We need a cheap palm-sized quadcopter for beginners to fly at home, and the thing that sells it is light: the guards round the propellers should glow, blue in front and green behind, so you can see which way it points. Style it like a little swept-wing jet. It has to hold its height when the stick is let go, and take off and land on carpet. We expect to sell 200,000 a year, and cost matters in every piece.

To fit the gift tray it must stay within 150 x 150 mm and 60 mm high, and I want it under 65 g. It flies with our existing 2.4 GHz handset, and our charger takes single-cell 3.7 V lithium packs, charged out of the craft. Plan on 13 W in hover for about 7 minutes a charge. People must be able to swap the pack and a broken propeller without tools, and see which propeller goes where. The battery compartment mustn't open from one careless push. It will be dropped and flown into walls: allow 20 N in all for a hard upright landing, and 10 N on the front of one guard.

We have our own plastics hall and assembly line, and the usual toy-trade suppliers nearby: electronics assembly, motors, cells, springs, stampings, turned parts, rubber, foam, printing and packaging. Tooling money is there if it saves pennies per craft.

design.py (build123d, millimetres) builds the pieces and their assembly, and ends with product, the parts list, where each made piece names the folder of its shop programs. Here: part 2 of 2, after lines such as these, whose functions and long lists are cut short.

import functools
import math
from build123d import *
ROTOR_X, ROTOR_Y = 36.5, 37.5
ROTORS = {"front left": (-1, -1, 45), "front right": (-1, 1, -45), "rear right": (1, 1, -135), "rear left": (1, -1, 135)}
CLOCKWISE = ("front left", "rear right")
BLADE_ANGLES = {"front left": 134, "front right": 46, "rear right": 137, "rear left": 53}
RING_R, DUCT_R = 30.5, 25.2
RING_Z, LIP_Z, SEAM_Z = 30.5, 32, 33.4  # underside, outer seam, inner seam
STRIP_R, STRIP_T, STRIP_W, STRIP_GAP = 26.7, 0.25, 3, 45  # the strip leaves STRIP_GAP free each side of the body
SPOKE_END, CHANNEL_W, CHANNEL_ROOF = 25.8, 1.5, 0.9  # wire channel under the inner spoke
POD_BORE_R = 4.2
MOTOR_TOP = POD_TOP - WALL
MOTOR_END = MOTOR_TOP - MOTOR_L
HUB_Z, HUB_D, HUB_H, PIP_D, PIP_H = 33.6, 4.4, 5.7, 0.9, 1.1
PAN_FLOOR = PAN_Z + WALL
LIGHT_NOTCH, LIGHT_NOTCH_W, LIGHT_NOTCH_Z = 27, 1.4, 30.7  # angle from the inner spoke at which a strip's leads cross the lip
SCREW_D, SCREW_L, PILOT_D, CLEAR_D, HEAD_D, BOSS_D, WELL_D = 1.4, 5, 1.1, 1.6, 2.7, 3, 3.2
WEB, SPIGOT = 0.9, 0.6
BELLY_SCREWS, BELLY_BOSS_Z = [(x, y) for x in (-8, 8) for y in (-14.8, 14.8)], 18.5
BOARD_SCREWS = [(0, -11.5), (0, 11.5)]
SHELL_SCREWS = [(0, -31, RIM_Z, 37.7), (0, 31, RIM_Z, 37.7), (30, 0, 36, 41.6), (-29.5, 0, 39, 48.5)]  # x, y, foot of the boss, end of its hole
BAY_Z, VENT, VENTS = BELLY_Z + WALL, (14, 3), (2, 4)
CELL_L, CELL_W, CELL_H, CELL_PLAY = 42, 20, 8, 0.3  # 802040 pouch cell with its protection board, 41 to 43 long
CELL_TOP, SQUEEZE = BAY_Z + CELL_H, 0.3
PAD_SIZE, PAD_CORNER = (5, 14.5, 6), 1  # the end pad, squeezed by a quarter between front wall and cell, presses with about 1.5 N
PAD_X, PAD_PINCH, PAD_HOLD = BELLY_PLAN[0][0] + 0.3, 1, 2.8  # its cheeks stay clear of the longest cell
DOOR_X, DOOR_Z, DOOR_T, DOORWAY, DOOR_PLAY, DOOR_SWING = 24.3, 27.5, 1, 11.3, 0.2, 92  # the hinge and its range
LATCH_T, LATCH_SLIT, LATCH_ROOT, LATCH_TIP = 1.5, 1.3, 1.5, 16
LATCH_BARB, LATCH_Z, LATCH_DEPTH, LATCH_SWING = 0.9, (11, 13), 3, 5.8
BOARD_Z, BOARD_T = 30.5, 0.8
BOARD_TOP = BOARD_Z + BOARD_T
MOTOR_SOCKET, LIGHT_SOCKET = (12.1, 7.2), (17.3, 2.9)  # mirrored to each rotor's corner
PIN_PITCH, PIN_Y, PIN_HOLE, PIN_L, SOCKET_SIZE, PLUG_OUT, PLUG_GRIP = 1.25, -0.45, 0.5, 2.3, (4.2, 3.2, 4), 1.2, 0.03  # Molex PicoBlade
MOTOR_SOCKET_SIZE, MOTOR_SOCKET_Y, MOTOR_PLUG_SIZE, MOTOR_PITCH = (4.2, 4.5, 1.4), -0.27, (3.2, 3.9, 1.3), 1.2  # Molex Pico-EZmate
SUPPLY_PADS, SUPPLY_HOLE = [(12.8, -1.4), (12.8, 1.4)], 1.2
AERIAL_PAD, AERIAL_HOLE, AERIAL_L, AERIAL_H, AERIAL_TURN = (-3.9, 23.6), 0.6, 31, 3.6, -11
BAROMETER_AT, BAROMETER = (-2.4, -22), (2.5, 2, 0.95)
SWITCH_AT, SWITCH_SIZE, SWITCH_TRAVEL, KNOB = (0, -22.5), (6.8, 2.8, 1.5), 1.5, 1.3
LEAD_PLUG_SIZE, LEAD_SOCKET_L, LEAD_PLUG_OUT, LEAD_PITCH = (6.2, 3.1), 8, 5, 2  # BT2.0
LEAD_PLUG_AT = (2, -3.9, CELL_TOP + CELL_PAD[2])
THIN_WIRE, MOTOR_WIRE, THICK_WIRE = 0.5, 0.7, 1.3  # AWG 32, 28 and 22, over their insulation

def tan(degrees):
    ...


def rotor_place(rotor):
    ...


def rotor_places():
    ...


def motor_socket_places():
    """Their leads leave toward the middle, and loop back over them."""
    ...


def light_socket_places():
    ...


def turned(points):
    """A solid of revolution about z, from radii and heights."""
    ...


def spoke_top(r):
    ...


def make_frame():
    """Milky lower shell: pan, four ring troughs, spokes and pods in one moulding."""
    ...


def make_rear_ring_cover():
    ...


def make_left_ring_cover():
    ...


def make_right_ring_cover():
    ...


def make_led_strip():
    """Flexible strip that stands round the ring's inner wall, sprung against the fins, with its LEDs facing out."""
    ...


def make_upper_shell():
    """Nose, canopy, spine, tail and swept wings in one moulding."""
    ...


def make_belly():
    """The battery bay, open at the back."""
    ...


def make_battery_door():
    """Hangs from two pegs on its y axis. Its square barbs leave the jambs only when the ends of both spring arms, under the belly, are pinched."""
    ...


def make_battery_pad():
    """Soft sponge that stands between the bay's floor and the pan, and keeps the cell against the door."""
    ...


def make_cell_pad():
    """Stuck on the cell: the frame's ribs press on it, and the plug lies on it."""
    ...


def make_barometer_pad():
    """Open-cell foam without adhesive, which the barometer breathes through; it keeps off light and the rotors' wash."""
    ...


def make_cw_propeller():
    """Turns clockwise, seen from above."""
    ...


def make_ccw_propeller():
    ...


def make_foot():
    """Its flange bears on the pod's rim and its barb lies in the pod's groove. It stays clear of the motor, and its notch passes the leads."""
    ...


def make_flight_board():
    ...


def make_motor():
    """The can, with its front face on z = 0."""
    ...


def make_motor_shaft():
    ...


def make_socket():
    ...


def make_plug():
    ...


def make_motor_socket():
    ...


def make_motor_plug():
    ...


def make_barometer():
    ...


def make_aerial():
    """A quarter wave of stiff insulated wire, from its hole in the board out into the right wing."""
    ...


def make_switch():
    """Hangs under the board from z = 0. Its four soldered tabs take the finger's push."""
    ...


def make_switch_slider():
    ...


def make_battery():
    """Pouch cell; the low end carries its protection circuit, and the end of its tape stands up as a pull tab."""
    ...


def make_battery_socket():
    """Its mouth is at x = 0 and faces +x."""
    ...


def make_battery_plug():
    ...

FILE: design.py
def make_screw():
    """Pan head tapping screw with a cross recess."""
    with BuildPart() as screw:
        add(turned([(0, -SCREW_L), (0.15, -SCREW_L), (SCREW_D / 2, 1.1 - SCREW_L), (SCREW_D / 2, 0), (HEAD_D / 2, 0), (HEAD_D / 2, 0.65), (0.95, 1.15), (0, 1.15)]))
        with BuildSketch(Plane.XY.offset(0.5)):
            Rectangle(1.4, 0.35)
            Rectangle(0.35, 1.4)
        extrude(amount=1, mode=Mode.SUBTRACT)
    return screw.part


# ---------------------------------------------------------------- wiring

def wire(points, d, colour):
    """A lead along straight runs, bent at each corner to a little over three diameters' radius."""
    points = [Vector(p) for p in points]
    ways = [(b - a).normalized() for a, b in zip(points, points[1:])]
    stations = [(points[0], ways[0])]
    for corner, before, after in zip(points[1:], ways, ways[1:]):
        reach = 3.2 * d * tan(before.get_angle(after) / 2)
        stations += [(corner - before * reach, before), (corner + after * reach, after)]
    stations.append((points[-1], ways[-1]))
    return {"d": d, "finish": f"{colour} plastic", "through": [["airframe", [round(v, 3) for v in p], [round(v, 3) for v in way]] for p, way in stations]}


def motor_leads(rotor):
    sx, sy, _ = ROTORS[rotor]
    bend, z = 3.3 * MOTOR_WIRE, BOARD_TOP + MOTOR_PLUG_SIZE[2] / 2 + 0.25
    turn_z, riser, loop_z = MOTOR_END - bend, POD_BORE_R + 0.5, z + 2 * bend
    channel = lambda r: spoke_top(r) - CHANNEL_ROOF - 0.7 * MOTOR_WIRE
    mouth = MOTOR_SOCKET[1] + MOTOR_SOCKET_Y - MOTOR_SOCKET_SIZE[1] / 2
    leads = []
    for pin, colour in zip((-1, 1), ("red", "blue") if rotor in CLOCKWISE else ("white", "black")):  # plus on pin 1
        run = [(riser - 2 * bend, MOTOR_END), (riser - 2 * bend, turn_z), (riser, turn_z), (riser, channel(riser)), (DUCT_R + 0.5, channel(DUCT_R + 0.5)),
               (RING_R + 2.4, channel(DUCT_R + 0.5)), (RING_R + 2.4, loop_z)]
        x = sx * MOTOR_SOCKET[0] + sy * pin * MOTOR_PITCH / 2
        points = [(rotor_place(rotor) * Pos(r, pin * (MOTOR_WIRE / 2 + 0.01), height)).position for r, height in run]
        leads.append(wire([*points, (x, sy * MOTOR_SOCKET[1], loop_z), (x, sy * (mouth - bend), loop_z), (x, sy * (mouth - bend), z), (x, sy * mouth, z)], MOTOR_WIRE, colour))
    return leads


def light_leads(rotor):
    sx, sy, _ = ROTORS[rotor]
    plug_top = BOARD_TOP + SOCKET_SIZE[2] + PLUG_OUT
    on_ring = lambda r, angle, z: (rotor_place(rotor) * Rot(0, 0, sx * sy * angle) * Pos(r, 0, z)).position
    leads = []
    for pin, colour in ((-1, "red"), (1, "black")):  # plus on pin 1
        x, y, z = sx * LIGHT_SOCKET[0], sy * LIGHT_SOCKET[1] - sx * pin * PIN_PITCH / 2, pin * 0.28
        low = (LIGHT_NOTCH_Z + LIP_Z) / 2 + z
        points = [on_ring(STRIP_R + STRIP_T + 0.1, STRIP_GAP + 3, 32.7 + z), on_ring(28.5, STRIP_GAP + 1, 32.7 + z), on_ring(28.5, STRIP_GAP - 6, 32.7 + z),
                  on_ring(27.8, LIGHT_NOTCH, low), on_ring(RING_R + 2.5 - z, LIGHT_NOTCH, low), (x + sx * 4 + sx * z, y, plug_top + 2), (x, y, plug_top + 2), (x, y, plug_top)]
        leads.append(wire(points, THIN_WIRE, colour))
    return leads


def battery_leads():
    """The board's pair lies in a loop between the keels. It rolls out as the cell is drawn, until the socket is clear of the open door."""
    x, y, z = LEAD_PLUG_AT
    z, bend, lead_x = z + LEAD_PLUG_SIZE[1] / 2, 3.3 * THICK_WIRE, CELL_L / 2 - 1.5
    leads = []
    for (pad_x, pad_y), pin, colour in zip(SUPPLY_PADS, (1, -1), ("red", "black")):
        near, front, far = y + pin * LEAD_PITCH / 2, x - LEAD_SOCKET_L - bend - 2 + pin * 0.7, y + 2 * bend + 1.7 - pin * 0.7
        leads.append(wire([(lead_x, near, BAY_Z + 5), (lead_x, near, z), (x + LEAD_PLUG_OUT, near, z)], THICK_WIRE, colour))
        leads.append(wire([(x - LEAD_SOCKET_L, near, z), (front, near, z), (front, far, z), (x - 2, far, z), (pad_x, pad_y, z), (pad_x, pad_y, BOARD_Z)], THICK_WIRE, colour))
    return leads


if __name__ == "__main__":
    rear_cover, strip, motor, shaft, foot = make_rear_ring_cover(), make_led_strip(), make_motor(), make_motor_shaft(), make_foot()
    socket, plug, motor_socket, motor_plug, screw = make_socket(), make_plug(), make_motor_socket(), make_motor_plug(), make_screw()
    cw, ccw = make_cw_propeller(), make_ccw_propeller()
    FRONT, REAR = ("front left", "front right"), ("rear right", "rear left")
    ANTICLOCKWISE = [rotor for rotor in ROTORS if rotor not in CLOCKWISE]
    on_motor = lambda rotor: rotor_place(rotor) * Pos(0, 0, MOTOR_TOP)
    on_shaft = lambda rotor: Pos(rotor_place(rotor).position) * Pos(0, 0, HUB_Z) * Rot(0, 0, BLADE_ANGLES[rotor])
    on_board = Pos(0, 0, BOARD_TOP)
    upward = Rot(180, 0, 0)
    assembly = Compound(children=[
        Location() * make_frame(),  # Frame-1
        Location() * make_upper_shell(),  # Upper shell-1
        Location() * make_belly(),  # Belly-1
        Pos(DOOR_X, 0, DOOR_Z) * make_battery_door(),  # Battery door-1
        rotor_place("front left") * make_left_ring_cover(),  # Left ring cover-1
        rotor_place("front right") * make_right_ring_cover(),  # Right ring cover-1
        *[rotor_place(rotor) * rear_cover for rotor in REAR],  # Rear ring cover
        *[rotor_place(rotor) * strip for rotor in FRONT],  # Blue LED strip
        *[rotor_place(rotor) * strip for rotor in REAR],  # Green LED strip
        *[on_motor(rotor) * motor for rotor in CLOCKWISE],  # CW motor
        *[on_motor(rotor) * shaft for rotor in CLOCKWISE],  # CW motor shaft
        *[on_shaft(rotor) * cw for rotor in CLOCKWISE],  # CW propeller
        *[on_motor(rotor) * motor for rotor in ANTICLOCKWISE],  # CCW motor
        *[on_motor(rotor) * shaft for rotor in ANTICLOCKWISE],  # CCW motor shaft
        *[on_shaft(rotor) * ccw for rotor in ANTICLOCKWISE],  # CCW propeller
        *[place * foot for place in rotor_places()],  # Foot
        Pos(0, 0, BOARD_Z) * make_flight_board(),  # Flight board-1
        Pos(*BAROMETER_AT, BOARD_TOP) * make_barometer(),  # Barometer-1
        Pos(*BAROMETER_AT, BOARD_TOP) * make_barometer_pad(),  # Barometer pad-1
        *[on_board * place * motor_socket for place in motor_socket_places()],  # Motor socket
        *[on_board * place * motor_plug for place in motor_socket_places()],  # Motor plug
        *[on_board * place * socket for place in light_socket_places()],  # Socket
        *[on_board * place * plug for place in light_socket_places()],  # Plug
        Pos(*AERIAL_PAD, BOARD_TOP) * Rot(0, 0, AERIAL_TURN) * make_aerial(),  # Aerial-1
        Pos(*SWITCH_AT, BOARD_Z) * make_switch(),  # Switch-1
        Pos(*SWITCH_AT, BOARD_Z) * Pos(-SWITCH_TRAVEL / 2, 0) * make_switch_slider(),  # Switch slider-1
        Pos(0, 0, BAY_Z) * make_battery(),  # Battery-1
        Pos(0, 0, CELL_TOP) * make_cell_pad(),  # Cell pad-1
        Pos(PAD_X, 0, BAY_Z + PAD_SIZE[1] / 2) * Rot(0, 90, 90) * make_battery_pad(),  # Battery pad-1
        Pos(*LEAD_PLUG_AT) * make_battery_socket(),  # Battery socket-1
        Pos(*LEAD_PLUG_AT) * make_battery_plug(),  # Battery plug-1
        *[Pos(x, y, BOARD_TOP) * screw for x, y in BOARD_SCREWS],  # Screw
        *[Pos(x, y, seat - WEB) * upward * screw for x, y, seat, _ in SHELL_SCREWS],  # Screw
        *[Pos(x, y, BELLY_BOSS_Z - WEB) * upward * screw for x, y in BELLY_SCREWS],  # Screw
    ])

    MOTOR = "coreless DC motor 720, 3.7 V 55,000 rpm, 0.65 ohm, 1 mm shaft, AWG 28 leads with plug"
    SWITCH = "slide switch MSS12C01 SPDT with detent, 12 V 0.1 A"
    # Each rotor's hand, and the number of its motor, shaft and propeller
    DRIVES = {rotor: (hand, n) for hand, pair in (("CW", CLOCKWISE), ("CCW", ANTICLOCKWISE)) for n, rotor in enumerate(pair, 1)}
    copies = lambda name, first, last: [f"{name}-{n}" for n in range(first, last + 1)]
    COVERS = ["Left ring cover-1", "Right ring cover-1", *copies("Rear ring cover", 1, 2)]
    SOCKETS, PLUGS = copies("Motor socket", 1, 4) + copies("Socket", 1, 4), copies("Motor plug", 1, 4) + copies("Plug", 1, 4)
    UP, DOWN = [0, 0, 1], [0, 0, -1]
    spin = lambda turns: {rotor: 360 * turns for rotor in ROTORS}
    latch_y = DOORWAY - DOOR_PLAY - LATCH_T / 2

    product = {
        "name": "Mini quadcopter with lit propeller rings",
        "yearly": 200000,
        "pieces": {
            "Frame": {"folder": "frame", "material": "PP", "finish": "#eef1f4 plastic"},
            "Upper shell": {"folder": "upper_shell", "material": "PP", "finish": "#15171b plastic"},
            "Belly": {"folder": "belly", "material": "PP", "finish": "#eef1f4 plastic"},
            "Battery door": {"folder": "battery_door", "material": "acetal (POM)", "finish": "#eef1f4 plastic"},
            "Left ring cover": {"folder": "left_ring_cover", "material": "PP", "finish": "#8fc4ff plastic"},
            "Right ring cover": {"folder": "right_ring_cover", "material": "PP", "finish": "#8fc4ff plastic"},
            "Rear ring cover": {"folder": "rear_ring_cover", "material": "PP", "finish": "#8dfa9f plastic"},
            "CW propeller": {"folder": "cw_propeller", "material": "PP", "finish": "#15171b plastic"},
            "CCW propeller": {"folder": "ccw_propeller", "material": "PP", "finish": "#15171b plastic"},
            "Foot": {"folder": "foot", "material": "TPE", "finish": "black rubber"},
            "Battery pad": {"folder": "battery_pad", "material": "foam", "finish": "black foam"},
            "Cell pad": {"folder": "cell_pad", "material": "foam", "finish": "black foam"},
            "Barometer pad": {"folder": "barometer_pad", "material": "foam", "finish": "black foam"},
            "Flight board": {"folder": "flight_board", "material": "FR4", "finish": "green plastic"},
            "Blue LED strip": {"bought": "flexible LED strip 3 x 126, 8 blue LEDs with resistors, 3.7 V 0.2 W", "finish": "#2a6bff plastic", "material": "PET", "grams": 0.25},
            "Green LED strip": {"bought": "flexible LED strip 3 x 126, 8 green LEDs with resistors, 3.7 V 0.2 W", "finish": "#1fe83c plastic", "material": "PET", "grams": 0.25},
            **{f"{hand} motor": {"bought": f"{MOTOR}, {hand}", "finish": "nickel", "material": "steel", "grams": 3.15} for hand in ("CW", "CCW")},
            **{f"{hand} motor shaft": {"bought": f"{MOTOR}, {hand}", "finish": "steel", "material": "steel", "grams": 0.15} for hand in ("CW", "CCW")},
            "Motor socket": {"bought": "Molex Pico-EZmate 78171-0002 header, 2 pins, surface mount, 2.5 A", "finish": "black plastic", "material": "PA6", "grams": 0.03},
            "Motor plug": {"bought": "Molex Pico-EZmate 78172-0002 plug, 2 pins, 2.5 A with AWG 28", "finish": "black plastic", "material": "PA6", "grams": 0.03},
            "Barometer": {"bought": "Bosch BMP280 pressure sensor", "finish": "nickel", "material": "steel", "grams": 0.01},
            "Socket": {"bought": "Molex PicoBlade 53047-0210 header, 2 pins", "finish": "#e8e2cf plastic", "material": "PA6", "grams": 0.05},
            "Plug": {"bought": "Molex PicoBlade 51021-0200 plug, 2 pins", "finish": "white plastic", "material": "PA6", "grams": 0.04},
            "Aerial": {"bought": "wire aerial 2.4 GHz, 31 mm", "finish": "white plastic", "material": "copper", "grams": 0.03},
            "Switch": {"bought": SWITCH, "finish": "nickel", "material": "steel", "grams": 0.08},
            "Switch slider": {"bought": SWITCH, "finish": "black plastic", "material": "PA6", "grams": 0.02},
            "Battery": {"bought": "lithium-polymer pouch cell 802040, 3.7 V 450 mAh 25C, with 10 A protection board and its thermistor, AWG 22 leads and pull tab", "finish": "aluminium", "material": "aluminium", "grams": 12.1},
            "Battery plug": {"bought": "BT2.0 plug, 2 pins, 9 A, 15 A peak", "finish": "white plastic", "material": "PA6", "grams": 0.25},
            "Battery socket": {"bought": "BT2.0 socket, 2 pins, 9 A, 15 A peak", "finish": "white plastic", "material": "PA6", "grams": 0.25},
            "Screw": {"bought": f"TAPPING {SCREW_D}x{SCREW_L}"},
        },
        "bodies": {
            "airframe": ["Frame-1"],
            **{f"{rotor} rotor": [f"{hand} motor shaft-{n}", f"{hand} propeller-{n}"] for rotor, (hand, n) in DRIVES.items()},
            "door": ["Battery door-1"],
            "slider": ["Switch slider-1"],
        },
        "joins": [
            *[[f"{hand} motor-{n}", "Frame-1", "snap"] for hand, n in DRIVES.values()],
            *[[f"{hand} propeller-{n}", f"{hand} motor shaft-{n}", "press"] for hand, n in DRIVES.values()],
            *[[foot, "Frame-1", "snap"] for foot in copies("Foot", 1, 4)],
            *[[cover, "Frame-1", "snap"] for cover in COVERS],
            *[[part, "Flight board-1", "solder"] for part in [*SOCKETS, "Switch-1", "Aerial-1", "Barometer-1"]],
            # The plugs hold by their friction locks and part by hand
            *[[plug, socket, "press"] for plug, socket in zip(PLUGS, SOCKETS)],
            ["Battery plug-1", "Battery socket-1", "press"],
            ["Cell pad-1", "Battery-1", "glue"],
        ],
        "joints": [
            *[{"name": rotor, "type": "hinge", "on": "airframe", "moves": f"{rotor} rotor", "at": list(on_motor(rotor).position),
               "axis": DOWN if rotor in CLOCKWISE else UP} for rotor in ROTORS],
            {"name": "battery door", "type": "hinge", "on": "airframe", "moves": "door", "at": [DOOR_X, 0, DOOR_Z], "axis": [0, -1, 0],
             "range": [0, DOOR_SWING], "after": {"left latch": LATCH_SWING, "right latch": LATCH_SWING}, "holds_by": ["Battery door-1", "Belly-1"]},
            {"name": "power", "type": "slide", "on": "airframe", "moves": "slider", "at": [*SWITCH_AT, BOARD_Z - 1], "axis": [1, 0, 0],
             "range": [0, SWITCH_TRAVEL], "holds_by": ["Switch slider-1", "Switch-1"]},
        ],
        "limbs": [{"name": name, "of": "Battery door-1", "at": [DOOR_X, side * latch_y, DOOR_Z - LATCH_ROOT], "axis": [-side, 0, 0], "range": [0, LATCH_SWING],
                   "box": [[-LATCH_DEPTH - 0.5, min(side * (latch_y - 1), side * (latch_y + 2)), -LATCH_TIP - 0.5], [1, max(side * (latch_y - 1), side * (latch_y + 2)), -LATCH_ROOT]]}
                  for name, side in (("left latch", -1), ("right latch", 1))],
        "stops": [
            {"joint": "battery door", "at": 0, "between": ["Battery door-1", "Belly-1"]},
            {"joint": "battery door", "at": DOOR_SWING, "between": ["Battery door-1", "Frame-1"]},
            *[{"joint": "power", "at": end, "between": ["Switch slider-1", "Switch-1"]} for end in (0, SWITCH_TRAVEL)],
        ],
        # Direct drive at 0.64 mN m/A; the figures are estimates. Hover: 25,000 rpm, 0.65 mN m, 1.1 A, 14 g a rotor.
        # Full throttle: 30,400 rpm, 1 mN m, 1.6 A, 21 g a rotor at 3.7 V; 33,000 rpm, 1.9 A, 25 g on a fresh cell. At the 2.2 A limit: 1.3 mN m.
        "drives": [{"joint": rotor, "by": [f"{hand} motor-{n}", f"{hand} motor shaft-{n}"], "rated": 0.001, "peak": 0.0013, "speed": 198000, "brake": False}
                   for rotor, (hand, n) in DRIVES.items()],
        "balances": True,
        # Rails: cell 3.7 V (3.0 to 4.2), 3.5 A in hover (the motors are pulsed), 7.8 A at full throttle on a fresh cell, 9 A with all four at their limit,
        #   by the red and black AWG 22 leads and the BT2.0 plug (9 A, 15 A peak) to J9. The cell's protection board cuts off at 10 A.
        #   VBAT: the cell behind main transistor Q6, for motors and lights. Switch SW1 works Q6 and Q7; off, it cuts everything.
        #   +2V5: regulator U5, from the cell through Q7, 30 mA, for controller U1, receiver U2, inertial sensor U3 and barometer U4.
        # Motors, 1.1 A in hover and 2.2 A at most, on AWG 28 leads and 2.5 A plugs: front left Q1 and J1, front right Q2 and J2, rear right Q3 and J3,
        #   rear left Q4 and J4; red and blue leads on the clockwise ones, white and black on the others. There are no brakes or encoders.
        #   U1 reads each motor's current at its shunt (R12 to R15) and holds it to 2.2 A. A rotor that stays there for 0.3 s is jammed: all four stop.
        # Lights, 50 mA a ring, on AWG 32 leads and 1 A plugs: Q5 and J5 to J8 in the same order, red and black. Aerial: a 31 mm wire on J10.
        "cables": [*[lead for rotor in ROTORS for lead in motor_leads(rotor) + light_leads(rotor)], *battery_leads()],
        "order": [
            {"put": ["Frame-1"]},
            *[{"put": [f"{hand} motor-{n}", f"{hand} motor shaft-{n}"], "from": DOWN, "travel": 32} for hand, n in DRIVES.values()],
            {"put": copies("Foot", 1, 4), "from": DOWN, "travel": 10},
            {"put": [*copies("Blue LED strip", 1, 2), *copies("Green LED strip", 1, 2)], "from": UP, "travel": 10},
            {"put": COVERS, "from": UP, "travel": 10},
            {"group": "board", "steps": [
                {"put": ["Flight board-1"]},
                {"put": ["Switch-1", "Switch slider-1"], "from": DOWN, "travel": 5},
                {"put": [*SOCKETS, "Barometer-1", "Aerial-1"], "from": UP, "travel": 5}]},
            {"put": ["@board"], "from": UP, "travel": 15},
            {"put": copies("Screw", 1, 2), "from": UP, "travel": 14},
            {"put": PLUGS, "from": UP, "travel": 10},
            {"group": "top", "steps": [
                {"put": ["Upper shell-1"]},
                {"put": ["Barometer pad-1"], "from": DOWN, "travel": 8}]},
            {"put": ["@top"], "from": UP, "travel": 12},
            {"put": copies("Screw", 3, 6), "from": DOWN, "travel": 20},
            # The socket is on the board's lead; the cell goes in last, through the open door, and is plugged outside
            {"group": "cell", "steps": [
                {"put": ["Battery-1"]},
                {"put": ["Cell pad-1"], "from": UP, "travel": 5},
                {"put": ["Battery socket-1"], "from": UP, "travel": 5},
                {"put": ["Battery plug-1"], "from": [1, 0, 0], "travel": 16}]},
            {"group": "bay", "steps": [
                {"put": ["Belly-1"]},
                {"put": ["Battery pad-1"], "from": UP, "travel": 15},
                {"put": ["@cell"], "from": [1, 0, 0], "travel": 48},
                {"put": ["Battery door-1"], "from": UP, "travel": 6, "turn": {"at": [DOOR_X, 0, DOOR_Z], "axis": [0, -1, 0], "angle": 60}}]},
            {"put": ["@bay"], "from": DOWN, "travel": 30},
            {"put": copies("Screw", 7, 10), "from": DOWN, "travel": 16},
            {"put": [f"{hand} propeller-{n}" for hand, n in DRIVES.values()], "from": UP, "travel": 8},
        ],
        "show": [{"light": True, "seconds": 1}, {"move": spin(2), "seconds": 1.5}, {"move": spin(14), "seconds": 3.5, "steady": True}],
        # Estimated loads: a hard landing, and a ring that flies into a wall.
        "spec": {"size": [134, 136, 52.3], "grams": 49, "volts": 3.7, "watts": 13, "run_hours": 0.12,
                 "loads": [{"on": "Frame-1", "newtons": 20, "way": DOWN, "at": [0, 0, PAN_FLOOR]},
                           {"on": "Frame-1", "newtons": 10, "way": [1, 0, 0], "at": [-ROTOR_X - RING_R, -ROTOR_Y, LIP_Z]}]},
    }
